**Hand-over after the customer visit: small pneumatic parallel gripper**

The customer supplies handling components to machine builders, who fit them into small assembly machines. They want a two-finger parallel gripper, 2,000 a year. Each builder mounts it differently and makes its own fingers.

**Grip**
- Grip parts from the outside and carry 1 kg by friction alone, at a coefficient of 0.1 and a safety factor of 2.
- Each finger presses with 100 N at 6 bar, with fingers up to 50 mm long. Supply can reach 8 bar.
- Each finger travels 2 mm in 0.02 s. Both move together about the centre.

**Room and surroundings**
- At most 60 mm along the finger travel when open, 55 mm front to back with hose fittings, and 35 mm high without fingers.
- At most 160 g with fittings.
- Dry assembly halls up to 60 °C, IP40.
- Regreasing without dismantling, no more than once per million cycles.

**What it must fit**
- Robot plate: four M4 screws on 35 x 22 mm and two 3 mm dowels 35 mm apart on the long centre line. Some builders put M3 screws through from the finger side on the same pattern. Others use two M3 screws from the front, 35 mm apart and 9.2 mm below the plate.
- Air: 4 mm hoses at the front, or two holes in the plate, 24 mm apart and 6.9 mm behind the centre, with O-rings in the plate.
- Fingers: two M3 screws 8 mm apart, with 5 mm centring sleeves.
- Optional 8 mm proximity switches, one at each end, on brackets with two M3 screws 13 mm apart.

**Money and shop**

Works cost should stay near 130 euros. We are a machining and grinding shop. There is no money for casting or moulding tools at this volume, and one fitter assembles at a bench with a hand press.

**Design reasoning**

X is the jaw travel. Heights count from the body's jaw-side face towards the robot plate.

## What 1 kg on a 50 mm finger asks for

1. **Grip force.** Two friction faces hold the part, so each finger needs 1 x 9.81 x 2 / (2 x 0.1) = 98 N. The 100 N target covers it.

2. **Loss in the guide.** A long finger tilts its jaw, and the tilt makes friction. The guide's middle lies 9.3 mm above the finger face, so the lever is 59.3 mm. With the jaw open, 21 mm of it remains in the body. At a greased coefficient of 0.1 the loss factor is 1 + 2 x 0.1 x 59.3 / 21 = 1.56. Each jaw must therefore be driven with 156 N.

## Getting that force into 35 mm of height

3. **One piston across the jaws.** Two pistons along the jaws would each need 156 / 0.6 = 260 mm², a bore of about 18 mm. With 2 mm walls and a 12.6 mm jaw below, that fills 34.8 mm before anything synchronises them. It also doubles the honed bores and piston seals. One upright piston with a wedge between the jaws drives and centres both.

4. **A slope of 1 in 2.5.** The piston moves 5 mm for 2 mm at each jaw.
   - At 45 degrees, a 22 mm bore would give each jaw only 104 / tan(45° + 5.7°) = 85 N.
   - At 1 in 4 the stroke grows to 8 mm. Cylinder and wedge room each gain 3 mm, and the gripper becomes 37.5 mm high.
   - At 1 in 2.5 the height is 1.5 jaw projection + 11.9 wedge room + 4.6 stem seal and bush + 9.5 cylinder + 4 cover recess = 31.5 mm.

5. **A 22 mm bore.** Air under the piston shuts the jaws, so the 6.5 mm stem costs area: 347 mm² x 0.6 MPa = 208 N. Each jaw gets 104 / tan(21.8° + 5.7°) = 200 N, above the 156 N needed. About 19.7 mm would just do with fresh grease. A larger bore would help as grease ages, but the plate's air holes fix the risers 13.84 mm from the axis. A bore near 25.7 mm would touch them.

## Keeping jaws and wedge straight

6. **Jaws in a T-slot cut into the body.** At 8 bar a 50 mm finger gives 176 N, or 352 N if it meets the work alone, a moment of 20.9 N m. Over 21 mm that is a pair of forces of about 1,000 N. The 14.2 mm crossbar carries them and the 8.95 mm neck guides sideways. Bought ball rails would run with less friction, but add two precision units to a 130 euro product. Greased sliding faces win.

7. **Hard jaws and wedge.** Both are 16MnCr5, case-hardened and ground. A tungsten-carbide-carbon coating about 2 µm thick covers the jaws' guide faces and the wedge's head, so, the stem aside, each of their sliding pairs has a coated face. It goes on below the case's tempering temperature, which keeps the steel hard. The wedge's two wings run in sloping T-slots in the jaws: their outer faces push open and their inner faces pull shut. One jaw design serves both sides, turned round.

8. **Side load kept off the piston.** If one finger meets the work first, its jaw takes all the pull: 278 / tan(27.5°) = 533 N sideways at 8 bar. Two ears on the wedge run in upright ways in the body, and the stem runs in a bronze bush. Shared over some 36 mm² this is about 15 MPa, an estimate to be tested. The 21.7 mm piston touches the bore only through its seal.

9. **Aluminium body.** A steel block of 42 x 28 x 30 mm, even half cut away, weighs 138 g. The two jaws add about 42 g, which breaks the 160 g limit. 7075-T6 with a 25 µm hard coat gives the steel jaws a hard track.

## Two air circuits beside one bore

10. **Routes.** M5 ports lead into 2.5 mm galleries, which meet 2 mm risers to the plate's air holes.
    - The right riser feeds a channel in the cover and opens the jaws.
    - The left gallery feeds a window 1 mm high at the bore's floor and shuts them.
    - The piston's seal groove stays nominally 0.05 mm above that window, to keep the seal off the opening. The general tolerance on the window's height is ±0.1 mm, so window and groove still need closer ones.
    - The wall between the right gallery and the bore's floor corner is 0.8 mm.

11. **Seals.** A four-lobed ring seals the piston with 13 % squeeze, and an O-ring the stem with 16 %. A 0.5 mm gasket in a 0.4 mm pocket seals bore and risers. The cover bears on metal outside the pocket, so screw torque doesn't set the squeeze.

12. **Stops.** The piston's rim meets the cover when shut, and its hub meets the floor when open. The wedge keeps 0.25 mm from roof and guard plate.

## Three ways to bolt it on

13. The 3.3 mm core of each M4 thread runs right through and lets an M3 screw pass from the jaw side, so one hole serves two mountings. Cross holes take the front screws. The cover lies 0.1 mm below the ledges, so the robot plate rests on the body.

## Making 2,000 a year without moulds

- **Housing:** milled from bar in six set-ups, hard-anodised, then honed. Sliding fits are cut 0.025 mm wider for the coat.
- **Cover:** 6061-T6, milled in two set-ups and anodised.
- **Piston:** 6061-T6, turned in two chuckings.
- **Bush:** phosphor bronze, turned.
- **Wedge hook:** turned stem and milled head, then hardened and ground, and the head coated. Its 2.7 mm gaps admit a small grinding wheel.
- **Jaws:** milled from flat bar, hardened, ground and coated.
- **Guard plate:** 1 mm DC01, laser-cut and countersunk.
- **Gasket:** laser-cut from precision NBR sheet. **Label:** die-cut PET foil.
- **Bought:** screws, plugs, dowel pin, seals and two push-in fittings of different makes, with 10 and 8 mm hexagons. A pilot-operated check valve with a vent lies loose in the box. There are no cables.

## Assembly and service

1. Lay the stem seal in its open gland, then press in the bush and the cover's pin.
2. Slide in the greased jaws, leaving them 4.4 mm out.
3. Insert the wedge from the jaw side. Its wings enter the jaws' funnels and draw them in.
4. Fit the sealed piston with sealant on the stem, and screw it down.
5. Add gasket, cover and four screws. The off-centre pin allows one position only.
6. Add guard plate, plugs, label and fittings.
7. Test for leaks, then measure stroke and force.

For service, take out any held part, shut off the air and vent what the check valve traps. Then remove the low front M5 plug and press grease into the wedge room. Pull the hose from the left fitting, or take out the plug that stands in for it, and put in a little oil suited to the grease.

## Check against the brief

- **100 N at 50 mm, 6 bar:** to be tested. Fresh grease gives 132 N shut and 128 N open, before seal drag. Late in the grease interval bare steel would miss it: at an assumed coefficient of 0.21 the force falls to about 72 N. The coating on jaws and wedge has to hold the coefficient to 0.12 until the refill: 104 / tan(21.8° + 6.8°) / 1.68 = 113.6 N before seal drag, which may take at most 208 x (1 - 100 / 113.6) = 25 N of the piston's force. That drag and the coating's life are to be tested.
- **1 kg payload:** safety factor 2, subject to the same test. Without the coating it would drop to about 1.5 when grease is due.
- **2 mm, centred:** one wedge centres both jaws. The travel is missed at worst: 5 x 0.4 = 2.00 mm, less 0.03 mm wing play and 0.2 x 0.4 = 0.08 mm for the bore's depth tolerance, leaves 1.89 mm, before the piston's own tolerance. The piston needs a slightly longer stroke, and the bore's depth and the piston's rim height need closer tolerances.
- **0.02 s:** to be tested, with the check valve in the line. Air in the cover channel moves at 380 x 250 / 1.6 = 59,000 mm/s, or 59 m/s.
- **8 bar:** to be tested. At the bore's lead-in, 1.1 mm of wall remains beside the cover screws and sees 0.8 x 11.3 / 1.1 = 8 MPa.
- **Room:** met without switches, 54 x 45.7 x 31.5 mm of the 60 x 55 x 35 mm allowed. Missed with switches, for want of a bracket. The notches let 8 mm switches stand at x ±25.7, which makes 2 x (25.7 + 4) = 59.4 mm; at x ±27 it would be 62 mm. The brackets mustn't reach outside the switches and have only 0.7 mm behind them, so their shape has still to be worked out and the room for their screw heads checked.
- **Mass:** met, 130 + 12 = 142 g with fittings, against 160 g.
- **IP40:** to be tested. With a jaw resting on the slot's lips, the gap over it is nominally 0.85 mm, but the general tolerances could open it past 1 mm. The slot's roof and lips are therefore held to ±0.05 mm and the jaw's crossbar to ±0.02 mm: 0.85 + 0.05 + 0.05 + 0.02 = 0.97 mm at worst. The guide isn't dust-tight.
- **60 °C:** to be tested. The bush loses about 0.003 mm of its least 0.014 mm press fit.
- **Greasing:** access met for jaws and wedge. Missed by grease alone for the bush and the piston seal, which lie behind the stem seal and run on their first grease. Each refill therefore also puts a little oil, suited to the grease, through the left M5 port, which leads to both; dose and effect are to be tested. The interval is estimated at 1.5 million cycles; to be tested.
- **Switches:** bracket threads are there. Above the jaw only 30 - 11.1 = 18.9 mm is left under the robot plate for switch, sensing gap and cable, so a type that short has to be found; whether 2 mm of jaw travel switches them reliably is to be tested.
- **Air through the plate:** to be tested. Only 0.5 mm of flat face lies between each port's mouth and the nearest screw pocket, so the plate's O-rings must be small and well centred. Their size has to be asked of the customer; if they don't fit, the pockets must shrink.
- **Robot plate, fingers and hoses:** hole patterns met as drawn, 35 x 22 mm and 8 mm; hoses met with 4 mm fittings. The fit on dowels and sleeves isn't shown: general tolerances allow ±0.3 mm on the 35 mm and ±0.2 mm on the 8 mm, so both need position tolerances before release. Front mounting screws must go in before the fittings.
- **130 euros:** not costed; parts and work must be priced before release. Bar stock, sliding guides and one jaw design serve it; the coating and the check valve add to it.

Two trade-offs remain. The wedge doesn't lock itself, so the grip is lost with the air. The check valve from the box therefore sits in the shutting line close to the gripper, with its pilot on the opening line and a vent for service. The manual forbids carrying parts without it. Whether the customer takes a valve that each builder must fit is still to be asked. How long the seals then hold a part is to be tested. The gasket needs sheet held to ±0.03 mm; ordinary sheet would upset its squeeze.

The model that follows doesn't yet have the switch brackets, which hold up its release with switches. The longer stroke, the missing tolerances, the pricing and the tests of the check valve, the coating and the oiling hold up any release; without the valve and the coating a part could fall.

design.py (build123d, millimetres) builds the pieces and their assembly, and ends with product, the parts list, where each made piece names the folder of its shop programs. Its other words: bodies: what moves as one, the first standing still; joins: how the copies of a body hold; joints: a tree, each at 0 in the pose drawn; stops: copies that meet at the end of a range; loops: pins that close a linkage; order: each copy with the way it comes from, and how far; show: about six seconds of the product at work; along: threaded on before the wire is fixed; part_of: the larger machine; yearly: how many are made in a year; spec: the ratings, loads, sizes and flows of such a product; aside: pushed off its place meanwhile; drives: what moves each axis; tools: tool points with their payload; tolerances: datums, sizes and fits that matter, by piece.

FILE: design.py
"""Two-finger parallel gripper, frame size 50, short stroke: one air piston drives both jaws through a wedge hook."""

from math import atan, atan2, cos, degrees, hypot, pi, radians, sin, sqrt, tan

from build123d import *


# Metric coarse threads
M2, M3, M4, M5 = 2, 3, 4, 5
PITCH = {M2: 0.4, M3: 0.5, M4: 0.7, M5: 0.8}
TAP_DRILL = {d: d - pitch for d, pitch in PITCH.items()}
MOUTH = 0.25  # chamfer of a hole's mouth
EDGE = 0.3  # broken edges and lead-ins
SEAL_LEAD, LEAD_ANGLE = 0.3, 15  # lead-in of the bore and of the stem for their seals
LEAD_LENGTH = SEAL_LEAD / tan(radians(LEAD_ANGLE))

# Strokes and ratings
JAW_STROKE = 2
PISTON_STROKE = 5
RATIO = JAW_STROKE / PISTON_STROKE
SLOPE = degrees(atan(RATIO))  # of the wedge, from the piston's axis
JAW_OUT = 0.25
PISTON_DOWN = JAW_OUT / RATIO
STROKE_SECONDS = 0.02
RATED_BAR, HIGHEST_BAR = 6, 8
FINGER_NEWTONS, LONGEST_FINGER = 100, 50
PAYLOAD_KG = 1

# Every sliding face and seal is greased as it is fitted. The wedge room and the gaps over and beside the jaws
# keep the store, which is refilled through the purge port after 1.5 million cycles.
GREASE, FRICTION = "PTFE grease NLGI 2, free of MoS2", 0.1

# Housing; heights count from its jaw-side face
HARD_COAT = 0.025  # half of it grows out of each face: fits have their sizes with the coat on, and are cut so much wider
LENGTH, DEPTH, HEIGHT = 50, 28, 30
BLOCK_LENGTH = 42
SHOULDER_Z = 15.5
NOSE_ANGLE = 30
NOSE_WIDTH = DEPTH - (LENGTH - BLOCK_LENGTH) * tan(radians(NOSE_ANGLE))
BEVEL = 3
RECESS_LENGTH, RECESS_DEPTH = 30, 4
DECK_Z = HEIGHT - RECESS_DEPTH
NOTCH_D, NOTCH_X = 8.8, 25.7  # room for an 8 mm proximity switch over each jaw, within 60 mm overall

# T-slot
NECK_WIDTH, ROOF_Z = 9, 11.9  # the gap over the jaws stays under the 1 mm of IP40
BAR_WIDTH, BAR_HEIGHT, BAR_Z = 14.5, 6.6, 4.5  # the crossbar carries the fingers' moment
SLOT_TOLERANCE, BAR_TOLERANCE = 0.05, 0.02  # plus or minus, for roof and lips and for the jaw's crossbar; they keep the gap under 1 mm at worst
WAY_WIDTH, WAY_SPAN, WAY_CORNER = 3.5, 21, 1.5  # upright ways in both walls take the wedge's side load

# Mounting: M4 from the top, ISO 4762 M3 from the jaw side or the front, ISO 8734 dowels of 3
MOUNT_X, MOUNT_Y = 17.5, 11
MOUNT_THREAD = 6
HEAD_ROOM, HEAD_POCKET_DEPTH = 6, 9.5
DOWEL_D = 3
DOWEL_DEPTH, DOWEL_PILOT_D, DOWEL_PILOT_DEPTH = 5, 2.8, 5.6
CROSS_Z = 20.8  # a screw from the front goes in before the large fitting
CROSS_D, CROSS_SINK = 3.2, 5.5
BRACKET_Y, BRACKET_Z = 6.5, 24.3
BRACKET_THREAD = 4.5

# Cylinder
BORE_D, FLOOR_Z = 22, 16.5  # H8, honed; nothing opens into it where the piston seal enters or runs
STEM_D, STEM_HOLE_D = 6.5, 6.7  # the stem bears only in its bush
GLAND_D, GLAND_Z, GLAND_DEPTH = 9, 12.7, 1.8  # for the stem seal; open until the bush closes it
BUSH_D, BUSH_LENGTH, BUSH_TIGHT = 11, 3, 0.05  # turned to h7, and pressed onto a shoulder in an H7 seat
BUSH_BORE_D = STEM_D + 0.02  # H7 as bored; the press fit narrows it to the stem's size
BUSH_Z = GLAND_Z + GLAND_DEPTH

# Air: the right port opens the jaws, the left one shuts them
PORT_SPAN, PORT_Z = 25.5, 15.5  # M5 ports
PORT_X = PORT_SPAN / 2
PORT_THREAD = 5
RISER_X, RISER_Y = 12, 6.9  # M3 hose-free ports
RISER_R, RISER_ANGLE = hypot(RISER_X, RISER_Y), degrees(atan2(RISER_Y, RISER_X))
GALLERY_D, PASSAGE_D = 2.5, 2
GALLERY_DEPTH = DEPTH / 2 + RISER_Y + GALLERY_D / 2
RISER_DEPTH = DECK_Z - PORT_Z
WINDOW_D, WINDOW_HEIGHT, WINDOW_X = 10, 1, -8  # a crescent from the bore's floor into the left gallery, under the seal's track
PURGE_Z = 8.3  # M5 into the wedge room
PORT_PLUG_LENGTH, PURGE_PLUG_LENGTH = 2.5, 3
PORT_PLUG_SUNK, PURGE_PLUG_SUNK = 0.1, 0.2
RISER_THREAD, PURGE_THREAD = 3.4, 4  # each plug tightens in its thread's run-out, short of the air channel or the wedge's ear
PURGE_DRILLED = PURGE_THREAD + 1.5 * PITCH[M5]  # it opens into the end of the front way

# Label
LABEL_LENGTH, LABEL_WIDTH, LABEL_Z = 20.3, 5.3, 19.5
LABEL_THICK, LABEL_GAP, LABEL_POCKET_DEPTH, LABEL_RIM = 0.25, 0.2, 0.5, 0.15

# Cover
COVER_LENGTH, COVER_THICK = RECESS_LENGTH - 0.2, RECESS_DEPTH - 0.1  # the ledges bear on the robot, not the cover
COVER_SCREW_X, COVER_SCREW_Y = 8.3, 11.1
SCREW_POCKET_WIDTH, SCREW_POCKET_DEPTH = 6.6, 2
M3_CLEAR = 3.4
COVER_SCREW_LENGTH, COVER_THREAD = 8, 7
BUTTON_D, BUTTON_HEIGHT, BUTTON_RIM, BUTTON_TOP_D, T10 = 5.5, 1.65, 0.3, 3.1, 2.8
DISH_D, DISH_DEPTH = 16, 2.3  # room for the piston's crown
CHANNEL_WIDTH, CHANNEL_DEPTH = 2, 0.8  # from the right riser into the dish
PIN_D, PIN_LENGTH, PIN_DEPTH, PIN_AT = 2, 6, 4, (12.8, -7.8)  # ISO 8734 in H7; the cover goes on one way only
PIN_PILOT_D, PIN_PILOT_DEPTH, PIN_CLEAR, PIN_CLEAR_DEPTH = 1.8, 5, 2.1, 2.4

# Cover gasket: it lies in a pocket round the bore and both risers, and the cover bears on the metal outside it
GASKET_THICK, GASKET_POCKET_DEPTH, GASKET_GAP = 0.5, 0.4, 0.2
GASKET_TOLERANCE, GASKET_POCKET_TOLERANCE = 0.03, 0.02  # plus or minus; precision-calendered sheet, gauged before it is cut
GASKET_D, GASKET_EYE_D, GASKET_HOLE_D, GASKET_NOTCH_D = 25.8, 5.2, 2.2, 3.1
GASKET_Z, MOUTH_D = DECK_Z - GASKET_POCKET_DEPTH, BORE_D + 2 * SEAL_LEAD

# Piston; heights count from its hub
PISTON_D = BORE_D - 0.3  # the stem carries it, and only its seal touches the bore
HUB_D, HUB_HEIGHT = 15, 0.3  # the stop on the bore's floor
RIM_TOP = DECK_Z - PISTON_STROKE - FLOOR_Z  # the stop on the cover
CROWN_D, PISTON_HEIGHT = 12, 6.5
PISTON_GROOVE_D, PISTON_GROOVE_WIDTH, PISTON_GROOVE_Z = 18.9, 2.1, 2.1
BUSH_ROOM_D, BUSH_ROOM_DEPTH = BUSH_D + 0.5, 1.2
STEM_SEAT_Z = BUSH_ROOM_DEPTH + 3  # floor of an unbroken H7 seat
PISTON_SCREW_LENGTH, PISTON_SCREW_HEAD, PISTON_SINK_D = 8, 6.72, 6.8  # ISO 10642 M3, 1.3 N m and threadlocker
KEY_FLATS, KEY_DEPTH = 2, 1.3

# Seals, bore x cord, NBR 70
PISTON_SEAL, STEM_SEAL = (18.77, 1.78), (6.5, 1.5)  # sliding

# Wedge hook; its origin is the root of the stem
WEDGE_WIDTH, WEDGE_HEIGHT = 7, 6.4  # 0.25 clear of roof and guard plate at the stops
CORE_LENGTH, WEB_WIDTH = 10, 3.5
HOOK_GAP, WING_THICK = 2.7, 2.7  # square to the slope, with room for the grinding wheel
WING_PLAY, STEM_PLAY, EAR_PLAY, FREE_GAP = 0.03, 0.03, 0.05, 0.15
EAR_THICK, EAR_SPAN = WAY_WIDTH - EAR_PLAY, 18  # two ears pass between the jaws and slide in the housing's ways
HOOK_LEAD = 0.5  # lead-in of wings, ears and the jaws' slots
WEDGE_Z = (ROOF_Z + PISTON_STROKE + WEDGE_HEIGHT) / 2  # with the jaws shut
STEM_LENGTH = FLOOR_Z + PISTON_STROKE + STEM_SEAT_Z - WEDGE_Z
STEM_THREAD = 6.5

# Base jaw; its origin lies under the inner end, level with the finger face
JAW_PROUD = 1.5
JAW_LENGTH = 23
JAW_X = LENGTH / 2 - JAW_LENGTH  # shut, it is flush with the housing
JAW_PLAY = 0.05  # in the coated slot; any jaw fits any housing
JAW_NECK, JAW_BAR = NECK_WIDTH - JAW_PLAY, BAR_WIDTH - 2 * FREE_GAP
JAW_BAR_Z = JAW_PROUD + BAR_Z + JAW_PLAY / 2
JAW_HEIGHT = JAW_BAR_Z + BAR_HEIGHT - JAW_PLAY
JAW_BEVEL = 0.9  # of the outer end's upright edges, at 30 degrees to the end face
JAW_STEP_LENGTH, JAW_STEP = 8, JAW_PROUD + 0.2  # passes over the guard plate
FINGER_HOLE_X, FINGER_PITCH, FINGER_THREAD = 11.5, 8, 8  # M3
SLEEVE_D, SLEEVE_DEPTH = 5, 2  # H7 seats for the fingers' centring sleeves
HOOK_SLOT_WIDTH, WEB_SLOT_WIDTH, LIP_GAP = WEDGE_WIDTH + 2 * FREE_GAP, WEB_WIDTH + 2 * FREE_GAP, 0.3

# Guard plate
PLATE_LENGTH, PLATE_WIDTH, PLATE_THICK, PLATE_CORNER = 19, 24, 1, 4
PLATE_SCREW_X, PLATE_SCREW_Y = 4.5, 9  # blind, in the walls beside the T-slot
PLATE_SCREW_LENGTH, PLATE_THREAD = 5, 4.5
M2_CLEAR, PLATE_SINK_D, PLATE_SCREW_RIM = 2.4, 3.8, 0.3  # ISO 14581 M2
T6, T6_DEPTH = 1.75, 0.7

# Push-in fittings, M5 for 4 mm tube; heights count from the port's face
TUBE_D, ORIFICE_D, STUD_LENGTH = 4, 2.5, 3.5
WASHER_D, WASHER_THICK = 7.4, 0.5
CHAMBER_D, CHAMBER_DEPTH, TUBE_STOP = 6, 5, 2.5
TUBE_SEAL, GRAB_HEIGHT, GRAB_THICK, GRAB_TEETH = (3.8, 1.2), 0.8, 0.15, 8
COLLAR_STEM_D, BARB_HEIGHT = 5, 0.6  # the collar snaps in behind its guide
GUIDE_DEPTH = CHAMBER_DEPTH - TUBE_SEAL[1] - GRAB_HEIGHT - BARB_HEIGHT
LARGE = dict(flats=10, corners=11.3, hex_from=1.8, hex_to=11.8, barrel=9.6, height=13.4, lip=0.6, clock=2,
             neck=8.2, collar=10.2, collar_from=15.6, tip=17.7, rounding=0.8, funnel=0.7)
SLIM = dict(flats=8, corners=9, hex_from=1.6, hex_to=8.5, barrel=8.5, height=11.4, lip=0.3, clock=45,
            neck=8, collar=8.2, collar_from=12.7, tip=13.8, rounding=0.3, funnel=0.1)

UP = (Align.CENTER, Align.CENTER, Align.MIN)
DOWN = (Align.CENTER, Align.CENTER, Align.MAX)
FRONT = Plane.XZ.offset(DEPTH / 2)
ENDS = (Plane.YZ, Plane.YZ.rotated((0, 0, 180)))


def pair(x, y):
    return [(-x, y), (x, y)]


def corners(x, y):
    return [(-x, -y), (x, -y), (x, y), (-x, y)]


def mirrored(half):
    """A closed outline from its half on +x."""
    return half + [(-x, y) for x, y in reversed(half)]


def on_slope(out, down, origin=(CORE_LENGTH / 2, 0)):
    """The (x, z) that lies so far out from the flank of the wedge's core, and so far down along it."""
    a = radians(SLOPE)
    return origin[0] + out * cos(a) - down * sin(a), origin[1] - out * sin(a) - down * cos(a)


def slope_band(inner, outer, origin=(CORE_LENGTH / 2, 0)):
    """A strip along the slope that runs out of wedge and jaw at both ends."""
    return [on_slope(out, down, origin) for out, down in ((inner, -ROOF_Z), (inner, 2 * ROOF_Z), (outer, 2 * ROOF_Z), (outer, -ROOF_Z))]


def slope_x(out, z, origin):
    """Where a face that lies so far out from the core's flank passes the height z."""
    return origin[0] + out / cos(radians(SLOPE)) + (z - origin[1]) * RATIO


def jaw_outline(width):
    """A jaw seen from its finger face: lead-ins at the inner end, bevels at the outer."""
    y, back = width / 2, JAW_BEVEL * tan(radians(NOSE_ANGLE))
    half = [(0, EDGE - y), (EDGE, -y), (JAW_LENGTH - back, -y), (JAW_LENGTH, JAW_BEVEL - y)]
    return half + [(x, -y) for x, y in reversed(half)]


NOSE = [(BLOCK_LENGTH / 2, DEPTH / 2), (LENGTH / 2 - EDGE, NOSE_WIDTH / 2 + EDGE * tan(radians(NOSE_ANGLE))), (LENGTH / 2, NOSE_WIDTH / 2 - EDGE)]
GUIDE_OUTLINE = mirrored([(x, -y) for x, y in NOSE] + NOSE[::-1])
NOTCH_Y = sqrt((NOTCH_D / 2) ** 2 - (NOTCH_X - LENGTH / 2) ** 2)
SLOT_MOUTH = mirrored([(NECK_WIDTH / 2, -1), (NECK_WIDTH / 2, BAR_Z), (BAR_WIDTH / 2, BAR_Z), (BAR_WIDTH / 2, BAR_Z + BAR_HEIGHT),
                       (NOTCH_Y, BAR_Z + BAR_HEIGHT), (NOTCH_Y, SHOULDER_Z + 1)])
HOOK_FACE, PUSH_FACE = HOOK_GAP + WING_PLAY / 2, HOOK_GAP + WING_THICK - WING_PLAY / 2
WING_TOP = -HOOK_FACE * RATIO
WEDGE_FLANK = [
    (slope_x(PUSH_FACE, -WEDGE_HEIGHT, (CORE_LENGTH / 2, 0)), -WEDGE_HEIGHT),
    on_slope(PUSH_FACE, WING_TOP + HOOK_LEAD),
    on_slope(PUSH_FACE - HOOK_LEAD, WING_TOP),
    on_slope(HOOK_FACE, WING_TOP),
]
WING_OUTLINE = [
    *WEDGE_FLANK[:-1],
    on_slope(HOOK_FACE + HOOK_LEAD, WING_TOP),
    on_slope(HOOK_FACE, WING_TOP + HOOK_LEAD),
    (slope_x(HOOK_FACE, -WEDGE_HEIGHT, (CORE_LENGTH / 2, 0)), -WEDGE_HEIGHT),
]
EAR_FLANK = [(EAR_THICK / 2, -WEDGE_HEIGHT), (EAR_THICK / 2, -HOOK_LEAD), (EAR_THICK / 2 - HOOK_LEAD, 0)]
JAW_SLOPE_ORIGIN = (CORE_LENGTH / 2 - JAW_X, JAW_PROUD + WEDGE_Z)
THROAT_Z = JAW_STEP + HOOK_LEAD  # where the funnel in a jaw's underside meets its sloping slot
THROAT_X = slope_x(HOOK_GAP + WING_THICK / 2, THROAT_Z, JAW_SLOPE_ORIGIN)
THROAT_LENGTH = WING_THICK / cos(radians(SLOPE))
FINGER_HOLES = [(FINGER_HOLE_X, 0), (FINGER_HOLE_X + FINGER_PITCH, 0)]


def drilled_depth(d, thread):
    """A blind thread's hole goes two pitches further."""
    return thread + 2 * PITCH[d]


def tapped_hole(d, thread, drilled=None):
    """What drill, tap and countersink take out below z = 0."""
    with BuildPart(mode=Mode.PRIVATE) as hole:
        Cylinder(TAP_DRILL[d] / 2, drilled or drilled_depth(d, thread), align=DOWN)
        Cylinder(d / 2, thread, align=DOWN)
        Cone(d / 2, d / 2 + MOUTH, MOUTH, align=DOWN)
    return hole.part


def gasket_outline(gap):
    """A disc with an eye over each riser, so much larger all round."""
    with BuildSketch(mode=Mode.PRIVATE) as outline:
        Circle(GASKET_D / 2 + gap)
        with Locations(*pair(RISER_X, RISER_Y)):
            Circle(GASKET_EYE_D / 2 + gap)
    return outline.sketch


def make_housing():
    mount_hole, cover_hole = tapped_hole(M4, MOUNT_THREAD, HEIGHT), tapped_hole(M3, COVER_THREAD)
    port, purge_hole = tapped_hole(M5, PORT_THREAD), tapped_hole(M5, PURGE_THREAD, PURGE_DRILLED)
    bracket_hole, plate_hole = tapped_hole(M3, BRACKET_THREAD), tapped_hole(M2, PLATE_THREAD)
    gasket_pocket = gasket_outline(GASKET_GAP)
    with BuildPart() as housing:
        # Cylinder block with its two ledges
        Box(BLOCK_LENGTH, DEPTH, HEIGHT, align=UP)
        with Locations((0, 0, DECK_Z)):
            Box(RECESS_LENGTH, DEPTH, RECESS_DEPTH, align=UP, mode=Mode.SUBTRACT)
        roots = housing.edges().filter_by(Axis.Y).filter_by_position(Axis.Z, DECK_Z, DECK_Z)
        chamfer([e for e in housing.edges().filter_by_position(Axis.Z, BEVEL, HEIGHT) if e not in roots], EDGE)

        # Guide section with its noses, bevels and sensor notches
        with BuildSketch():
            Polygon(*GUIDE_OUTLINE, align=None)
        extrude(amount=SHOULDER_Z)
        brows = housing.edges().filter_by(Axis.Y).filter_by_position(Axis.Z, SHOULDER_Z, SHOULDER_Z).sort_by(Axis.X)
        chamfer([brows[0], brows[-1]], EDGE)
        with BuildSketch(Plane.YZ):
            with Locations(*pair(DEPTH / 2, 0)):
                RegularPolygon(BEVEL, 4)
        extrude(amount=LENGTH, both=True, mode=Mode.SUBTRACT)
        with Locations(*pair(NOTCH_X, 0)):
            with Locations((0, 0, BAR_Z)):
                Cylinder(NOTCH_D / 2, SHOULDER_Z, align=UP, mode=Mode.SUBTRACT)

        # T-slot
        with BuildSketch(Plane.YZ):
            Rectangle(NECK_WIDTH, ROOF_Z, align=(Align.CENTER, Align.MIN))
            with Locations((0, BAR_Z)):
                Rectangle(BAR_WIDTH, BAR_HEIGHT, align=(Align.CENTER, Align.MIN))
            with Locations(*pair(NECK_WIDTH / 2, BAR_Z)):
                RegularPolygon(MOUTH, 4)  # the lips clear the jaws' ground roots
        extrude(amount=LENGTH, both=True, mode=Mode.SUBTRACT)
        for end in ENDS:
            with BuildSketch(end.offset(LENGTH / 2)):
                Polygon(*SLOT_MOUTH, align=None)
                offset(amount=MOUTH, kind=Kind.INTERSECTION)
            extrude(amount=-2 * MOUTH, taper=45, mode=Mode.SUBTRACT)

        # Ways for the wedge's ears, with their lead-in
        with BuildSketch():
            RectangleRounded(WAY_WIDTH, WAY_SPAN, WAY_CORNER)
        extrude(amount=ROOF_Z, mode=Mode.SUBTRACT)
        with BuildSketch():
            RectangleRounded(WAY_WIDTH + 2 * EDGE, WAY_SPAN + 2 * EDGE, WAY_CORNER + EDGE)
        extrude(amount=2 * EDGE, taper=45, mode=Mode.SUBTRACT)

        # Gasket pocket, cylinder bore with its lead-in, then in steps the bush's seat, the gland and the stem's hole
        with BuildSketch(Plane.XY.offset(GASKET_Z)):
            add(gasket_pocket)
        extrude(amount=GASKET_POCKET_DEPTH, mode=Mode.SUBTRACT)
        with Locations((0, 0, GASKET_Z)):
            Cylinder(BORE_D / 2, GASKET_Z - FLOOR_Z, align=DOWN, mode=Mode.SUBTRACT)
            Cone(BORE_D / 2, MOUTH_D / 2, LEAD_LENGTH, align=DOWN, mode=Mode.SUBTRACT)
        with Locations((0, 0, FLOOR_Z)):
            CounterSinkHole(BUSH_D / 2, BUSH_D / 2 + EDGE, FLOOR_Z - BUSH_Z, 90)
        with Locations((0, 0, BUSH_Z)):
            CounterSinkHole(GLAND_D / 2, GLAND_D / 2 + EDGE, GLAND_DEPTH, 90)
        with Locations((0, 0, ROOF_Z)):
            Cylinder(STEM_HOLE_D / 2, GLAND_Z - ROOF_Z, align=UP, mode=Mode.SUBTRACT)
            Cone(STEM_HOLE_D / 2 + EDGE, STEM_HOLE_D / 2, EDGE, align=UP, mode=Mode.SUBTRACT)

        # Mounting threads, their head pockets on the jaw side, and the dowel holes
        with Locations(Plane.XY.offset(HEIGHT)):
            with Locations(*corners(MOUNT_X, MOUNT_Y)):
                add(mount_hole, mode=Mode.SUBTRACT)
            with Locations(*pair(MOUNT_X, 0)):
                CounterSinkHole(DOWEL_D / 2, DOWEL_D / 2 + EDGE, DOWEL_DEPTH, 90)
                Hole(DOWEL_PILOT_D / 2, DOWEL_PILOT_DEPTH)
        with BuildSketch():
            with Locations(*corners(MOUNT_X, DEPTH / 2)):
                SlotCenterToCenter(DEPTH - 2 * MOUNT_Y, HEAD_ROOM, rotation=90)
        extrude(amount=HEAD_POCKET_DEPTH, mode=Mode.SUBTRACT)

        # Front: cross holes, air ports with their galleries, purge port and label pocket
        with Locations(FRONT):
            with Locations(*pair(MOUNT_X, CROSS_Z)):
                CounterSinkHole(HEAD_ROOM / 2, HEAD_ROOM / 2 + EDGE, CROSS_SINK, 90)
                with Locations(Plane.YX.offset(DEPTH)):
                    CounterSinkHole(CROSS_D / 2, CROSS_D / 2 + EDGE, DEPTH, 90)
            with Locations(*pair(PORT_X, PORT_Z)):
                add(port, mode=Mode.SUBTRACT)
                Hole(GALLERY_D / 2, GALLERY_DEPTH)
            with Locations((0, PURGE_Z)):
                add(purge_hole, mode=Mode.SUBTRACT)
        with BuildSketch(FRONT):
            with Locations((0, LABEL_Z)):
                SlotOverall(LABEL_LENGTH + 2 * LABEL_GAP, LABEL_WIDTH + 2 * LABEL_GAP)
        extrude(amount=-LABEL_POCKET_DEPTH, mode=Mode.SUBTRACT)
        chamfer(housing.edges(Select.LAST).group_by(Axis.Y)[0], LABEL_RIM)

        # Under the cover: its threads, the risers, the pin's hole, and the window into the lower chamber
        with Locations(Plane.XY.offset(DECK_Z)):
            with Locations(*corners(COVER_SCREW_X, COVER_SCREW_Y)):
                add(cover_hole, mode=Mode.SUBTRACT)
            with Locations(*pair(RISER_X, RISER_Y)):
                Hole(PASSAGE_D / 2, RISER_DEPTH)
            with Locations(PIN_AT):
                CounterSinkHole(PIN_D / 2, PIN_D / 2 + EDGE, PIN_DEPTH, 90)
                Hole(PIN_PILOT_D / 2, PIN_PILOT_DEPTH)
        with Locations((WINDOW_X, 0, FLOOR_Z)):
            Cylinder(WINDOW_D / 2, WINDOW_HEIGHT, align=UP, mode=Mode.SUBTRACT)

        # Threads for the sensor brackets and the guard plate
        with Locations(*[end.offset(BLOCK_LENGTH / 2) for end in ENDS]):
            with Locations(*pair(BRACKET_Y, BRACKET_Z)):
                add(bracket_hole, mode=Mode.SUBTRACT)
        with Locations(Rot(180, 0, 0)):
            with Locations(*corners(PLATE_SCREW_X, PLATE_SCREW_Y)):
                add(plate_hole, mode=Mode.SUBTRACT)
    return housing.part


def make_cover():
    port = tapped_hole(M3, RISER_THREAD, COVER_THICK)
    with BuildPart() as cover:
        Box(COVER_LENGTH, DEPTH, COVER_THICK, align=UP)

        # Screw pockets, open to the front and the back
        with BuildSketch(Plane.XY.offset(COVER_THICK)):
            with Locations(*corners(COVER_SCREW_X, DEPTH / 2)):
                SlotCenterToCenter(DEPTH - 2 * COVER_SCREW_Y, SCREW_POCKET_WIDTH, rotation=90)
        extrude(amount=-SCREW_POCKET_DEPTH, mode=Mode.SUBTRACT)
        with Locations(*corners(COVER_SCREW_X, COVER_SCREW_Y)):
            Hole(M3_CLEAR / 2)

        # Underside: dish, air channel and the pin's hole
        Cylinder(DISH_D / 2, DISH_DEPTH, align=UP, mode=Mode.SUBTRACT)
        with BuildSketch():
            with PolarLocations(RISER_R / 2, 1, RISER_ANGLE):
                SlotCenterToCenter(RISER_R, CHANNEL_WIDTH)
        extrude(amount=CHANNEL_DEPTH, mode=Mode.SUBTRACT)
        with Locations(Pos(*PIN_AT) * Rot(180, 0, 0)):
            CounterSinkHole(PIN_CLEAR / 2, PIN_CLEAR / 2 + EDGE, PIN_CLEAR_DEPTH, 90)

        # Hose-free ports
        with Locations((0, 0, COVER_THICK)):
            with Locations(*pair(RISER_X, RISER_Y)):
                add(port, mode=Mode.SUBTRACT)
    return cover.part


def make_cover_gasket():
    outline = gasket_outline(0)
    with BuildPart() as gasket:
        with BuildSketch():
            add(outline)
            Circle(MOUTH_D / 2, mode=Mode.SUBTRACT)
            with Locations(*pair(RISER_X, RISER_Y)):
                Circle(GASKET_HOLE_D / 2, mode=Mode.SUBTRACT)
            with Locations(*corners(COVER_SCREW_X, COVER_SCREW_Y)):
                Circle(GASKET_NOTCH_D / 2, mode=Mode.SUBTRACT)
        extrude(amount=GASKET_THICK)
    return gasket.part


def make_piston():
    with BuildPart() as piston:
        with Locations((0, 0, HUB_HEIGHT)):
            Cylinder(PISTON_D / 2, RIM_TOP - HUB_HEIGHT, align=UP)
        chamfer(piston.edges().filter_by(GeomType.CIRCLE), EDGE)
        Cylinder(HUB_D / 2, HUB_HEIGHT, align=UP)
        Cylinder(CROWN_D / 2, PISTON_HEIGHT, align=UP)
        chamfer(piston.edges().group_by(Axis.Z)[-1], EDGE)
        with BuildSketch(Plane.XY.offset(PISTON_GROOVE_Z)):
            Circle(BORE_D / 2)
            Circle(PISTON_GROOVE_D / 2, mode=Mode.SUBTRACT)
        extrude(amount=PISTON_GROOVE_WIDTH / 2, both=True, mode=Mode.SUBTRACT)
        Cylinder(BUSH_ROOM_D / 2, BUSH_ROOM_DEPTH, align=UP, mode=Mode.SUBTRACT)
        with Locations(Pos(0, 0, BUSH_ROOM_DEPTH) * Rot(180, 0, 0)):
            CounterSinkHole(STEM_D / 2, STEM_D / 2 + EDGE, STEM_SEAT_Z - BUSH_ROOM_DEPTH, 90)
        with Locations((0, 0, PISTON_HEIGHT)):
            CounterSinkHole(M3_CLEAR / 2, PISTON_SINK_D / 2, PISTON_HEIGHT, 90)
    return piston.part


def make_stem_bush():
    with BuildPart() as bush:
        Cylinder((BUSH_D + BUSH_TIGHT) / 2, BUSH_LENGTH, align=UP)
        Hole(BUSH_BORE_D / 2)
        chamfer(bush.edges().filter_by(GeomType.CIRCLE), EDGE)
    return bush.part


def make_wedge_hook():
    thread = tapped_hole(M3, STEM_THREAD)
    with BuildPart() as wedge:
        # Two wings; their chamfered edges clear the corners of the jaws' slots
        with BuildSketch(Plane.XZ):
            Polygon(*WING_OUTLINE, align=None)
        extrude(amount=WEDGE_WIDTH / 2, both=True)
        chamfer(wedge.edges().filter_by(Plane.XZ).filter_by(Axis.X, reverse=True), EDGE)
        mirror(about=Plane.YZ)

        # Web, core and ears
        with BuildSketch(Plane.XZ):
            Polygon(*mirrored(WEDGE_FLANK), align=None)
        extrude(amount=WEB_WIDTH / 2, both=True)
        with BuildSketch(Plane.XZ):
            Polygon(*mirrored([(CORE_LENGTH / 2 - WEDGE_HEIGHT * RATIO, -WEDGE_HEIGHT), (CORE_LENGTH / 2, 0)]), align=None)
        extrude(amount=WEDGE_WIDTH / 2, both=True)
        with BuildSketch(Plane.XZ):
            Polygon(*mirrored(EAR_FLANK), align=None)
        extrude(amount=EAR_SPAN / 2, both=True)

        # Stem, with a lead-in for its seal
        stem = (STEM_D - STEM_PLAY) / 2
        Cylinder(stem, STEM_LENGTH - LEAD_LENGTH, align=UP)
        with Locations((0, 0, STEM_LENGTH)):
            Cone(stem, stem - SEAL_LEAD, LEAD_LENGTH, align=DOWN)
            add(thread, mode=Mode.SUBTRACT)
    return wedge.part


def make_base_jaw():
    thread = tapped_hole(M3, FINGER_THREAD)
    with BuildPart() as jaw:
        with BuildSketch():
            Polygon(*jaw_outline(JAW_NECK), align=None)
        extrude(amount=JAW_BAR_Z)
        with BuildSketch(Plane.XY.offset(JAW_BAR_Z)):
            Polygon(*jaw_outline(JAW_BAR), align=None)
        extrude(amount=JAW_HEIGHT - JAW_BAR_Z)
        chamfer(jaw.edges().group_by(Axis.Z)[-1], EDGE)
        Box(2 * JAW_STEP_LENGTH, NECK_WIDTH, JAW_STEP, align=UP, mode=Mode.SUBTRACT)

        # Sloping T-slot: room for the wedge's core, its web between the lips, and its wing
        for inner, outer, width in ((-CORE_LENGTH, LIP_GAP, HOOK_SLOT_WIDTH), (LIP_GAP, HOOK_GAP, WEB_SLOT_WIDTH), (HOOK_GAP, HOOK_GAP + WING_THICK, HOOK_SLOT_WIDTH)):
            with BuildSketch(Plane.XZ):
                Polygon(*slope_band(inner, outer, JAW_SLOPE_ORIGIN), align=None)
            extrude(amount=width / 2, both=True, mode=Mode.SUBTRACT)

        # Funnel for the wing
        with BuildSketch(Plane.XY.offset(JAW_STEP)):
            with Locations((THROAT_X, 0)):
                Rectangle(THROAT_LENGTH + 2 * HOOK_LEAD, WEDGE_WIDTH + 2 * HOOK_LEAD)
        extrude(amount=HOOK_LEAD, taper=45, mode=Mode.SUBTRACT)

        # Finger threads under their sleeve seats
        with Locations(Rot(180, 0, 0)):
            with Locations(*FINGER_HOLES):
                add(thread, mode=Mode.SUBTRACT)
                CounterSinkHole(SLEEVE_D / 2, SLEEVE_D / 2 + MOUTH, SLEEVE_DEPTH, 90)
    return jaw.part


def make_guard_plate():
    with BuildPart() as plate:
        with BuildSketch() as blank:
            Rectangle(PLATE_LENGTH, PLATE_WIDTH)
            chamfer(blank.vertices(), PLATE_CORNER)
        extrude(amount=PLATE_THICK)
        with Locations(Plane.XY.offset(PLATE_THICK)):
            with Locations(*corners(PLATE_SCREW_X, PLATE_SCREW_Y)):
                CounterSinkHole(M2_CLEAR / 2, PLATE_SINK_D / 2, PLATE_THICK, 90)
    return plate.part


def make_label():
    with BuildPart() as label:
        with BuildSketch():
            SlotOverall(LABEL_LENGTH, LABEL_WIDTH)
        extrude(amount=LABEL_THICK)
    return label.part


def six_lobes(across):
    """ISO 10664 socket."""
    with BuildSketch(mode=Mode.PRIVATE) as socket:
        Circle(across / 2)
        with PolarLocations(0.55 * across, 6):
            Circle(0.19 * across, mode=Mode.SUBTRACT)
        fillet(socket.vertices(), 0.05 * across)
    return socket.sketch


def make_cover_screw():
    socket = six_lobes(T10)
    with BuildPart() as screw:
        with BuildSketch(Plane.XZ):
            with BuildLine():
                rim, crown = (BUTTON_D / 2, BUTTON_RIM), (BUTTON_TOP_D / 2, BUTTON_HEIGHT)
                Polyline(crown, (0, BUTTON_HEIGHT), (0, 0), (BUTTON_D / 2, 0), rim)
                RadiusArc(rim, crown, -BUTTON_D / 2)
            make_face()
        revolve(axis=Axis.Z)
        Cylinder(M3 / 2, COVER_SCREW_LENGTH, align=DOWN)
        chamfer(screw.edges().group_by(Axis.Z)[0], EDGE)
        with BuildSketch(Plane.XY.offset(BUTTON_HEIGHT)):
            add(socket)
        extrude(amount=BUTTON_RIM - BUTTON_HEIGHT, mode=Mode.SUBTRACT)
    return screw.part


def make_plate_screw():
    socket = six_lobes(T6)
    with BuildPart() as screw:
        Cylinder(PLATE_SINK_D / 2, PLATE_SCREW_RIM, align=UP)
        Cone(M2 / 2, PLATE_SINK_D / 2, (PLATE_SINK_D - M2) / 2, align=DOWN)
        Cylinder(M2 / 2, PLATE_SCREW_LENGTH - PLATE_SCREW_RIM, align=DOWN)
        chamfer(screw.edges().group_by(Axis.Z)[0], MOUTH)
        with BuildSketch(Plane.XY.offset(PLATE_SCREW_RIM)):
            add(socket)
        extrude(amount=-T6_DEPTH, mode=Mode.SUBTRACT)
    return screw.part


def make_piston_screw():
    with BuildPart() as screw:
        Cone(M3 / 2, PISTON_SCREW_HEAD / 2, (PISTON_SCREW_HEAD - M3) / 2, align=DOWN)
        Cylinder(M3 / 2, PISTON_SCREW_LENGTH, align=DOWN)
        chamfer(screw.edges().group_by(Axis.Z)[0], EDGE)
        with BuildSketch():
            RegularPolygon(KEY_FLATS / 2, 6, major_radius=False)
        extrude(amount=-KEY_DEPTH, mode=Mode.SUBTRACT)
    return screw.part


def make_plug(d, length):
    with BuildPart() as plug:
        Cylinder(d / 2, length, align=DOWN)
        chamfer(plug.edges().filter_by(GeomType.CIRCLE), 0.6 * PITCH[d])
        with BuildSketch():
            RegularPolygon(d / 4, 6, major_radius=False)
        extrude(amount=-0.4 * length, mode=Mode.SUBTRACT)
    return plug.part


def make_cover_pin():
    with BuildPart() as pin:
        Cylinder(PIN_D / 2, PIN_LENGTH, align=UP)
        chamfer(pin.edges().filter_by(GeomType.CIRCLE), (PIN_D - PIN_PILOT_D) / 2)
    return pin.part


def make_o_ring(bore, cord):
    with BuildPart() as ring:
        Torus((bore + cord) / 2, cord / 2)
    return ring.part


def make_piston_seal():
    """A four-lobed ring as it sits on its groove, before the bore squeezes it."""
    cord = PISTON_SEAL[1]
    with BuildPart() as ring:
        with BuildSketch(Plane.XZ):
            with Locations(((PISTON_GROOVE_D + cord) / 2, 0)):
                Rectangle(0.75 * cord, 0.75 * cord)
                with GridLocations(0.6 * cord, 0.6 * cord, 2, 2):
                    Circle(0.2 * cord)
        revolve(axis=Axis.Z)
    return ring.part


def make_fitting_body(size):
    flats, tips, barrel, height = size["flats"] / 2, size["corners"] / 2, size["barrel"] / 2, size["height"]
    run_out = (tips - flats) * tan(radians(30))
    with BuildPart() as body:
        with BuildSketch(Plane.XZ):
            Polygon((0, size["hex_from"]), (flats - MOUTH, size["hex_from"]), (tips, size["hex_from"] + run_out),
                    (tips, size["hex_to"] - run_out), (barrel, size["hex_to"]), (0, size["hex_to"]), align=None)
        revolve(axis=Axis.Z)
        with BuildSketch():
            RegularPolygon(flats, 6, major_radius=False)
        extrude(amount=height, mode=Mode.INTERSECT)
        with Locations((0, 0, height)):
            Cylinder(barrel, height - size["hex_to"], align=DOWN)
        fillet(body.edges().group_by(Axis.Z)[-1], size["lip"])
        with Locations((0, 0, WASHER_THICK)):
            Cylinder(WASHER_D / 2, size["hex_from"], align=UP)
            Cylinder(M5 / 2, WASHER_THICK + STUD_LENGTH, align=DOWN)
        chamfer(body.edges().group_by(Axis.Z)[0], 0.6 * PITCH[M5])
        with Locations((0, 0, height)):
            Hole(ORIFICE_D / 2)
            CounterBoreHole(TUBE_D / 2 + 0.05, CHAMBER_D / 2, CHAMBER_DEPTH, height - TUBE_STOP)
    return body.part


def make_fitting_collar(size):
    sleeve_from = size["height"] - GUIDE_DEPTH
    with BuildPart() as collar:
        with Locations((0, 0, sleeve_from)):
            Cone(TUBE_D / 2 + MOUTH, COLLAR_STEM_D / 2 + MOUTH, BARB_HEIGHT, align=DOWN)
        with Locations((0, 0, size["tip"])):
            Cylinder(size["collar"] / 2, size["tip"] - size["collar_from"], align=DOWN)
            fillet(collar.edges().group_by(Axis.Z)[-1], size["rounding"])
            Cylinder(COLLAR_STEM_D / 2, size["tip"] - sleeve_from, align=DOWN)
            CounterSinkHole(TUBE_D / 2 + 0.05, TUBE_D / 2 + 0.05 + size["funnel"], size["tip"], 120)
    return collar.part


def make_fitting_guide(size):
    """The bush that keeps the grab ring in and guides the collar."""
    with BuildPart() as guide:
        with Locations((0, 0, size["height"])):
            Cylinder(size["neck"] / 2, size["collar_from"] - size["height"] - 2 * EDGE, align=UP)
            fillet(guide.edges().filter_by(GeomType.CIRCLE), MOUTH)
            Cylinder(CHAMBER_D / 2, GUIDE_DEPTH + BARB_HEIGHT, align=DOWN)
            Hole(COLLAR_STEM_D / 2 + 0.02)
        with Locations((0, 0, size["height"] - GUIDE_DEPTH)):
            Cylinder(COLLAR_STEM_D / 2 + MOUTH + 0.02, BARB_HEIGHT, align=DOWN, mode=Mode.SUBTRACT)
    return guide.part


def make_grab_ring():
    rim, root, tip = CHAMBER_D / 2, CHAMBER_D / 2 - 2 * GRAB_THICK, TUBE_SEAL[0] / 2
    with BuildPart() as ring:
        with BuildSketch(Plane.XZ):
            Polygon((tip, 0), (root, GRAB_HEIGHT - GRAB_THICK), (root, 0), (rim, 0), (rim, GRAB_HEIGHT), (root, GRAB_HEIGHT), (tip, GRAB_THICK), align=None)
        revolve(axis=Axis.Z)
        with PolarLocations(tip, GRAB_TEETH):
            Box(rim - tip, EDGE, GRAB_HEIGHT, align=UP, mode=Mode.SUBTRACT)
    return ring.part


def make_sealing_washer():
    with BuildPart() as washer:
        Cylinder(WASHER_D / 2, WASHER_THICK, align=UP)
        Hole(M5 / 2)
    return washer.part

AT_HOUSING = Pos(0, 0, JAW_PROUD)
AT_COVER = AT_HOUSING * Pos(0, 0, DECK_Z)
AT_PISTON = AT_HOUSING * Pos(0, 0, FLOOR_Z + PISTON_STROKE - PISTON_DOWN)
AT_WEDGE = AT_HOUSING * Pos(0, 0, WEDGE_Z - PISTON_DOWN)
AT_JAW = Pos(JAW_X + JAW_OUT, 0, 0)
AT_PLATE = AT_HOUSING * Rot(180, 0, 0)
AT_FRONT = AT_HOUSING * FRONT.location
AT_LARGE = AT_FRONT * Pos(-PORT_X, PORT_Z) * Rot(0, 0, LARGE["clock"])
AT_SLIM = AT_FRONT * Pos(PORT_X, PORT_Z) * Rot(0, 0, SLIM["clock"])
AT_CHAMBERS = [AT_LARGE * Pos(0, 0, LARGE["height"] - CHAMBER_DEPTH), AT_SLIM * Pos(0, 0, SLIM["height"] - CHAMBER_DEPTH)]

if __name__ == "__main__":
    base_jaw, cover_screw, plate_screw = make_base_jaw(), make_cover_screw(), make_plate_screw()
    port_plug = make_plug(M3, PORT_PLUG_LENGTH)
    sealing_washer, tube_seal, grab_ring = make_sealing_washer(), make_o_ring(*TUBE_SEAL), make_grab_ring()
    assembly = Compound(children=[
        AT_HOUSING * make_housing(),  # Housing-1
        AT_HOUSING * Pos(0, 0, GLAND_Z + STEM_SEAL[1] / 2) * make_o_ring(*STEM_SEAL),  # Stem seal-1
        AT_HOUSING * Pos(0, 0, BUSH_Z) * make_stem_bush(),  # Stem bush-1
        AT_JAW * base_jaw,  # Base jaw-1
        Rot(0, 0, 180) * AT_JAW * base_jaw,  # Base jaw-2
        AT_WEDGE * make_wedge_hook(),  # Wedge hook-1
        AT_PISTON * make_piston(),  # Piston-1
        AT_PISTON * Pos(0, 0, PISTON_GROOVE_Z) * make_piston_seal(),  # Piston seal-1
        AT_PISTON * Pos(0, 0, PISTON_HEIGHT - (PISTON_SINK_D - PISTON_SCREW_HEAD) / 2) * make_piston_screw(),  # Piston screw-1
        AT_COVER * make_cover(),  # Cover-1
        AT_HOUSING * Pos(0, 0, GASKET_Z) * make_cover_gasket(),  # Cover gasket-1
        AT_COVER * Pos(*PIN_AT, -PIN_DEPTH) * make_cover_pin(),  # Cover pin-1
        *[AT_COVER * Pos(x, y, COVER_THICK - SCREW_POCKET_DEPTH) * cover_screw for x, y in corners(COVER_SCREW_X, COVER_SCREW_Y)],  # Cover screw
        *[AT_COVER * Pos(x, y, COVER_THICK - PORT_PLUG_SUNK) * port_plug for x, y in pair(RISER_X, RISER_Y)],  # Port plug
        AT_PLATE * make_guard_plate(),  # Guard plate-1
        *[AT_PLATE * Pos(x, y, PLATE_THICK) * plate_screw for x, y in corners(PLATE_SCREW_X, PLATE_SCREW_Y)],  # Plate screw
        AT_FRONT * Pos(0, PURGE_Z, -PURGE_PLUG_SUNK) * make_plug(M5, PURGE_PLUG_LENGTH),  # Purge plug-1
        AT_FRONT * Pos(0, LABEL_Z, -LABEL_POCKET_DEPTH) * make_label(),  # Label-1
        AT_LARGE * make_fitting_body(LARGE),  # Large fitting body-1
        AT_LARGE * make_fitting_guide(LARGE),  # Large fitting guide-1
        AT_LARGE * make_fitting_collar(LARGE),  # Large fitting collar-1
        AT_SLIM * make_fitting_body(SLIM),  # Slim fitting body-1
        AT_SLIM * make_fitting_guide(SLIM),  # Slim fitting guide-1
        AT_SLIM * make_fitting_collar(SLIM),  # Slim fitting collar-1
        *[place * sealing_washer for place in (AT_LARGE, AT_SLIM)],  # Sealing washer
        *[place * Pos(0, 0, TUBE_SEAL[1] / 2) * tube_seal for place in AT_CHAMBERS],  # Tube seal
        *[place * Pos(0, 0, TUBE_SEAL[1]) * grab_ring for place in AT_CHAMBERS],  # Grab ring
    ])


def male_thread(d, start, end):
    return [{"male": True, "d": d, "pitch": PITCH[d], "from": [0, 0, start], "to": [0, 0, end]}]


def o_ring(size):
    return {"bought": "ORING {}x{}".format(*size), "material": "rubber NBR", "finish": "black rubber"}


def copies(name, count):
    return [f"{name}-{n + 1}" for n in range(count)]


def fitting_parts(name, n):
    return [f"{name} fitting {part}-1" for part in ("body", "guide", "collar")] + [f"{part}-{n}" for part in ("Sealing washer", "Tube seal", "Grab ring")]


def grip_newtons(bar, finger):
    """What each finger of that length presses with: half of the piston's pull, through the wedge and the jaw's guide."""
    angle, pull = atan(RATIO) + atan(FRICTION), bar * NEWTONS_PER_BAR / 2
    return round(pull / tan(angle) / (1 + 2 * FRICTION * (finger + GUIDE_Z) / JAW_LENGTH))


FITTING = "push-in pneumatic fitting M5, 4 mm tube, straight, with sealing washer, 10 bar"
SHUT, OPEN = -PISTON_DOWN, PISTON_STROKE - PISTON_DOWN
NEWTONS_PER_BAR = 0.1 * pi / 4 * (BORE_D**2 - STEM_D**2)  # on the stem side, which shuts the jaws
GUIDE_Z = JAW_PROUD + BAR_Z + BAR_HEIGHT / 2
WING_X, WING_Z = on_slope(HOOK_GAP + WING_THICK / 2, WEDGE_HEIGHT / 3, (CORE_LENGTH / 2, AT_WEDGE.position.Z))
FINGER_X = JAW_X + JAW_OUT + FINGER_HOLE_X + FINGER_PITCH / 2
ENTRY_SPREAD = (AT_WEDGE.position.Z - THROAT_Z) * RATIO  # so far out the jaws' funnels meet the wings
GASKET_R, DECK_Y = (MOUTH_D + GASKET_D) / 4, (GASKET_D + DEPTH) / 4  # the middle of the gasket's band, and the deck outside it
JAWS = (("right jaw", "Base jaw-1", 1), ("left jaw", "Base jaw-2", -1))

# Supply: filtered and dried air, ISO 8573-1 class 7:4:4, at 2 to 8 bar from the cell's 5/2 valve, through the two fittings.
# The pilot-operated check valve from the box sits in the shutting line, close to the gripper. There is nothing electric.
product = {
    "name": "Pneumatic parallel gripper",
    "yearly": 2000,
    "pieces": {
        "Housing": {"folder": "housing", "material": "aluminium 7075-T6", "finish": "#a09274 anodised aluminium"},
        "Cover": {"folder": "cover", "material": "aluminium 6061-T6", "finish": "#8f8270 anodised aluminium"},
        "Piston": {"folder": "piston", "material": "aluminium 6061-T6", "finish": "aluminium"},
        "Cover gasket": {"folder": "cover_gasket", "material": "rubber NBR", "finish": "black rubber"},
        "Stem bush": {"folder": "stem_bush", "material": "phosphor bronze", "finish": "bronze"},
        # The wedge's head and the jaws' guide faces are black from their tungsten-carbide-carbon coating, 0.002 thick
        "Wedge hook": {"folder": "wedge_hook", "material": "case-hardening steel 16MnCr5", "finish": "blackened steel"},
        "Base jaw": {"folder": "base_jaw", "material": "case-hardening steel 16MnCr5", "finish": "blackened steel"},
        "Guard plate": {"folder": "guard_plate", "material": "steel DC01", "finish": "blackened steel"},
        "Label": {"folder": "label", "material": "PET", "finish": "#1c5aa6 plastic"},
        "Cover screw": {"bought": f"six-lobe button head screw M3 x {COVER_SCREW_LENGTH}, T10, A2", "material": "stainless steel 304", "finish": "stainless steel",
                        "threads": male_thread(M3, 0, -COVER_SCREW_LENGTH)},
        "Plate screw": {"bought": f"six-lobe countersunk screw ISO 14581 M2 x {PLATE_SCREW_LENGTH}, T6, A2", "material": "stainless steel 304", "finish": "stainless steel",
                        "threads": male_thread(M2, (M2 - PLATE_SINK_D) / 2, PLATE_SCREW_RIM - PLATE_SCREW_LENGTH)},
        "Piston screw": {"bought": f"ISO10642 M3x{PISTON_SCREW_LENGTH}"},
        "Cover pin": {"bought": f"hardened dowel pin {PIN_D} m6 x {PIN_LENGTH}, steel, ISO 8734", "material": "hardened steel, 60 HRC", "finish": "ground steel", "grams": 0.15},
        "Port plug": {"bought": f"ISO4026 M3x{PORT_PLUG_LENGTH}", "material": "steel", "finish": "#7aa3c0 zinc steel"},
        "Purge plug": {"bought": f"ISO4026 M5x{PURGE_PLUG_LENGTH}", "finish": "zinc steel"},
        "Piston seal": {"bought": "four-lobed seal (X-ring) {} x {}, NBR 70".format(*PISTON_SEAL), "material": "rubber NBR", "finish": "black rubber"},
        "Stem seal": o_ring(STEM_SEAL),
        "Large fitting body": {"bought": FITTING, "material": "brass", "finish": "nickel", "threads": male_thread(M5, 0, -STUD_LENGTH)},
        "Large fitting guide": {"bought": FITTING, "material": "brass", "finish": "nickel"},
        "Large fitting collar": {"bought": FITTING, "material": "acetal (POM)", "finish": "#d9d7c8 plastic"},
        "Slim fitting body": {"bought": FITTING, "material": "brass", "finish": "nickel", "threads": male_thread(M5, 0, -STUD_LENGTH)},
        "Slim fitting guide": {"bought": FITTING, "material": "acetal (POM)", "finish": "black plastic"},
        "Slim fitting collar": {"bought": FITTING, "material": "acetal (POM)", "finish": "#38383c plastic"},
        "Sealing washer": {"bought": FITTING, "material": "PA6", "finish": "dark grey plastic"},
        "Tube seal": {"bought": FITTING, "material": "rubber NBR", "finish": "black rubber"},
        "Grab ring": {"bought": FITTING, "material": "stainless spring steel 301", "finish": "stainless steel"},
    },
    "bodies": {
        "housing": ["Housing-1"],
        "piston": ["Piston-1", "Piston seal-1", "Piston screw-1", "Wedge hook-1"],
        **{name: [copy] for name, copy, _ in JAWS},
    },
    "joins": [
        ["Label-1", "Housing-1", "glue"],
        ["Stem bush-1", "Housing-1", "press"],
        ["Cover pin-1", "Housing-1", "press"],
        ["Piston-1", "Wedge hook-1", "glue"],  # medium-strength anaerobic sealant fills the seat and parts the two chambers; the screw carries the load
        ["Large fitting guide-1", "Large fitting body-1", "press"],
        ["Slim fitting guide-1", "Slim fitting body-1", "press"],
    ],
    "tolerances": {
        "Housing": {"general": "ISO 2768-mK", "datums": [[0, -DECK_Y, DECK_Z], [BORE_D / 2, 0, FLOOR_Z + PISTON_STROKE], [*PIN_AT, DECK_Z - PIN_DEPTH / 2]],
                    "features": [{"at": [BUSH_D / 2, 0, (BUSH_Z + FLOOR_Z) / 2], "size": "H7", "ra": 0.8},
                                 {"at": [0, GASKET_R, GASKET_Z], "place": GASKET_POCKET_TOLERANCE},
                                 {"at": [BLOCK_LENGTH / 4, 0, ROOF_Z], "place": SLOT_TOLERANCE},
                                 {"at": [BLOCK_LENGTH / 4, (NECK_WIDTH + BAR_WIDTH) / 4, BAR_Z], "place": SLOT_TOLERANCE}]},
        "Base jaw": {"general": "ISO 2768-mK", "datums": [[JAW_LENGTH / 2, (JAW_NECK + JAW_BAR) / 4, JAW_BAR_Z]],
                     "features": [{"at": [JAW_LENGTH / 2, (JAW_NECK + JAW_BAR) / 4, JAW_HEIGHT], "place": BAR_TOLERANCE}]},
        "Stem bush": {"general": "ISO 2768-mK", "datums": [[(BUSH_D + BUSH_TIGHT) / 2, 0, BUSH_LENGTH / 2]],
                      "features": [{"at": [(BUSH_D + BUSH_TIGHT) / 2, 0, BUSH_LENGTH / 2], "size": "h7", "ra": 0.8},
                                   {"at": [BUSH_BORE_D / 2, 0, BUSH_LENGTH / 2], "size": "H7", "ra": 0.8}]},
        "Cover gasket": {"datums": [[0, GASKET_R, 0]], "features": [{"at": [0, GASKET_R, GASKET_THICK], "place": GASKET_TOLERANCE}]},
    },
    "joints": [
        {"name": "piston", "type": "slide", "on": "housing", "moves": "piston", "at": [0, 0, AT_PISTON.position.Z], "axis": [0, 0, -1], "range": [SHUT, OPEN]},
        *[{"name": name, "type": "slide", "on": "housing", "moves": name, "at": [side * FINGER_X, 0, GUIDE_Z], "axis": [side, 0, 0],
           "range": [SHUT * RATIO, OPEN * RATIO]} for name, _, side in JAWS],
    ],
    "loops": [{"between": [name, "piston"], "type": "slot", "at": [side * WING_X, 0, WING_Z], "axis": [0, 1, 0],
               "along": [side * sin(radians(SLOPE)), 0, cos(radians(SLOPE))]} for name, _, side in JAWS],
    "stops": [
        {"joint": "piston", "at": SHUT, "between": ["Piston-1", "Cover-1"]},
        {"joint": "piston", "at": OPEN, "between": ["Piston-1", "Housing-1"]},
    ],
    # The shutting force at 6 and 8 bar, before friction; opening gives a tenth more
    "drives": [{"joint": "piston", "by": ["Housing-1", "Piston-1"], "rated": round(RATED_BAR * NEWTONS_PER_BAR), "peak": int(HIGHEST_BAR * NEWTONS_PER_BAR),
                "speed": PISTON_STROKE / STROKE_SECONDS, "brake": False}],
    "tools": [{"on": "Base jaw-1", "at": [FINGER_X, 0, 0], "payload_kg": PAYLOAD_KG}],
    "part_of": "handling robot",
    "order": [
        {"put": ["Housing-1"]},
        {"put": ["Stem seal-1"], "from": [0, 0, 1], "travel": 25, "grease": GREASE},
        {"put": ["Stem bush-1", "Cover pin-1"], "from": [0, 0, 1], "travel": 25},
        {"put": ["Base jaw-1"], "from": [1, 0, 0], "travel": 30, "grease": GREASE},
        {"put": ["Base jaw-2"], "from": [-1, 0, 0], "travel": 30, "grease": GREASE},
        # The jaws stand out by the entry spread. The stem finds its hole and the ears their ways;
        # then the wings enter the funnels and draw both jaws home as the wedge goes straight on.
        {"put": ["Wedge hook-1"], "from": [0, 0, -1], "travel": 30, "grease": GREASE, "aside": {copy: [side * ENTRY_SPREAD, 0, 0] for _, copy, side in JAWS}},
        {"group": "piston", "steps": [
            {"put": ["Piston-1"]},
            {"put": ["Piston seal-1"], "from": [0, 0, 1], "travel": 10, "grease": GREASE},  # pushed on over a cone
        ]},
        {"put": ["@piston"], "from": [0, 0, 1], "travel": 20, "grease": GREASE},
        {"put": ["Piston screw-1"], "from": [0, 0, 1], "travel": 20},
        {"put": ["Cover gasket-1"], "from": [0, 0, 1], "travel": 15},
        {"put": ["Cover-1"], "from": [0, 0, 1], "travel": 15},
        {"put": copies("Cover screw", 4), "from": [0, 0, 1], "travel": 15},
        {"put": ["Guard plate-1"], "from": [0, 0, -1], "travel": 10},
        {"put": copies("Plate screw", 4), "from": [0, 0, -1], "travel": 10},
        {"put": copies("Port plug", 2), "from": [0, 0, 1], "travel": 10},
        {"put": ["Purge plug-1", "Label-1"], "from": [0, -1, 0], "travel": 10},
        {"put": fitting_parts("Large", 1), "from": [0, -1, 0], "travel": 15},
        {"put": fitting_parts("Slim", 2), "from": [0, -1, 0], "travel": 25},
    ],
    "show": [
        {"move": {"piston": OPEN}, "seconds": 1.2},
        {"move": {"piston": SHUT}, "seconds": 1.2},
        {"move": {"piston": OPEN}, "seconds": 0.6},
        {"move": {"piston": SHUT}, "seconds": 0.6},
        {"move": {"piston": OPEN}, "seconds": 1.2},
        {"move": {"piston": 0}, "seconds": 1.2},
    ],
    "spec": {
        "size": [LENGTH + 2 * JAW_OUT, DEPTH + LARGE["tip"], JAW_PROUD + HEIGHT],
        "grams": 130 + 12,  # the gripper and its two fittings
        "ip": 40,
        "mates": [["Housing-1", "M4"], ["Base jaw-1", "M3"], ["Base jaw-2", "M3"]],
        # Both jaws press at once, so each has half of the piston's force
        "work": [{"drive": "piston", "by": "fluid", "out": name, "travel": JAW_STROKE, "newtons": FINGER_NEWTONS, "rated": round(RATED_BAR * NEWTONS_PER_BAR / 2)}
                 for name, _, _ in JAWS],
        "loads": [
            {"in": "Housing-1", "bar": HIGHEST_BAR},
            # All that the wedge gives at the highest pressure, on the finger face and at the longest finger's tip
            *[{"on": copy, "newtons": grip_newtons(HIGHEST_BAR, finger), "way": [side, 0, 0], "at": [side * FINGER_X, 0, -finger]}
              for _, copy, side in JAWS for finger in (0, LONGEST_FINGER)],
        ],
        "flows": [
            {"of": "air", "bar": RATED_BAR, "bore": 1, "in": [PORT_X, -DEPTH / 2, JAW_PROUD + PORT_Z], "out": [(CROWN_D + DISH_D) / 4, 0, AT_COVER.position.Z + DISH_DEPTH / 2]},
            {"of": "air", "bar": RATED_BAR, "bore": 1, "in": [-PORT_X, -DEPTH / 2, JAW_PROUD + PORT_Z], "out": [(HUB_D + BORE_D) / 4, 0, JAW_PROUD + FLOOR_Z + HUB_HEIGHT]},
        ],
    },
}
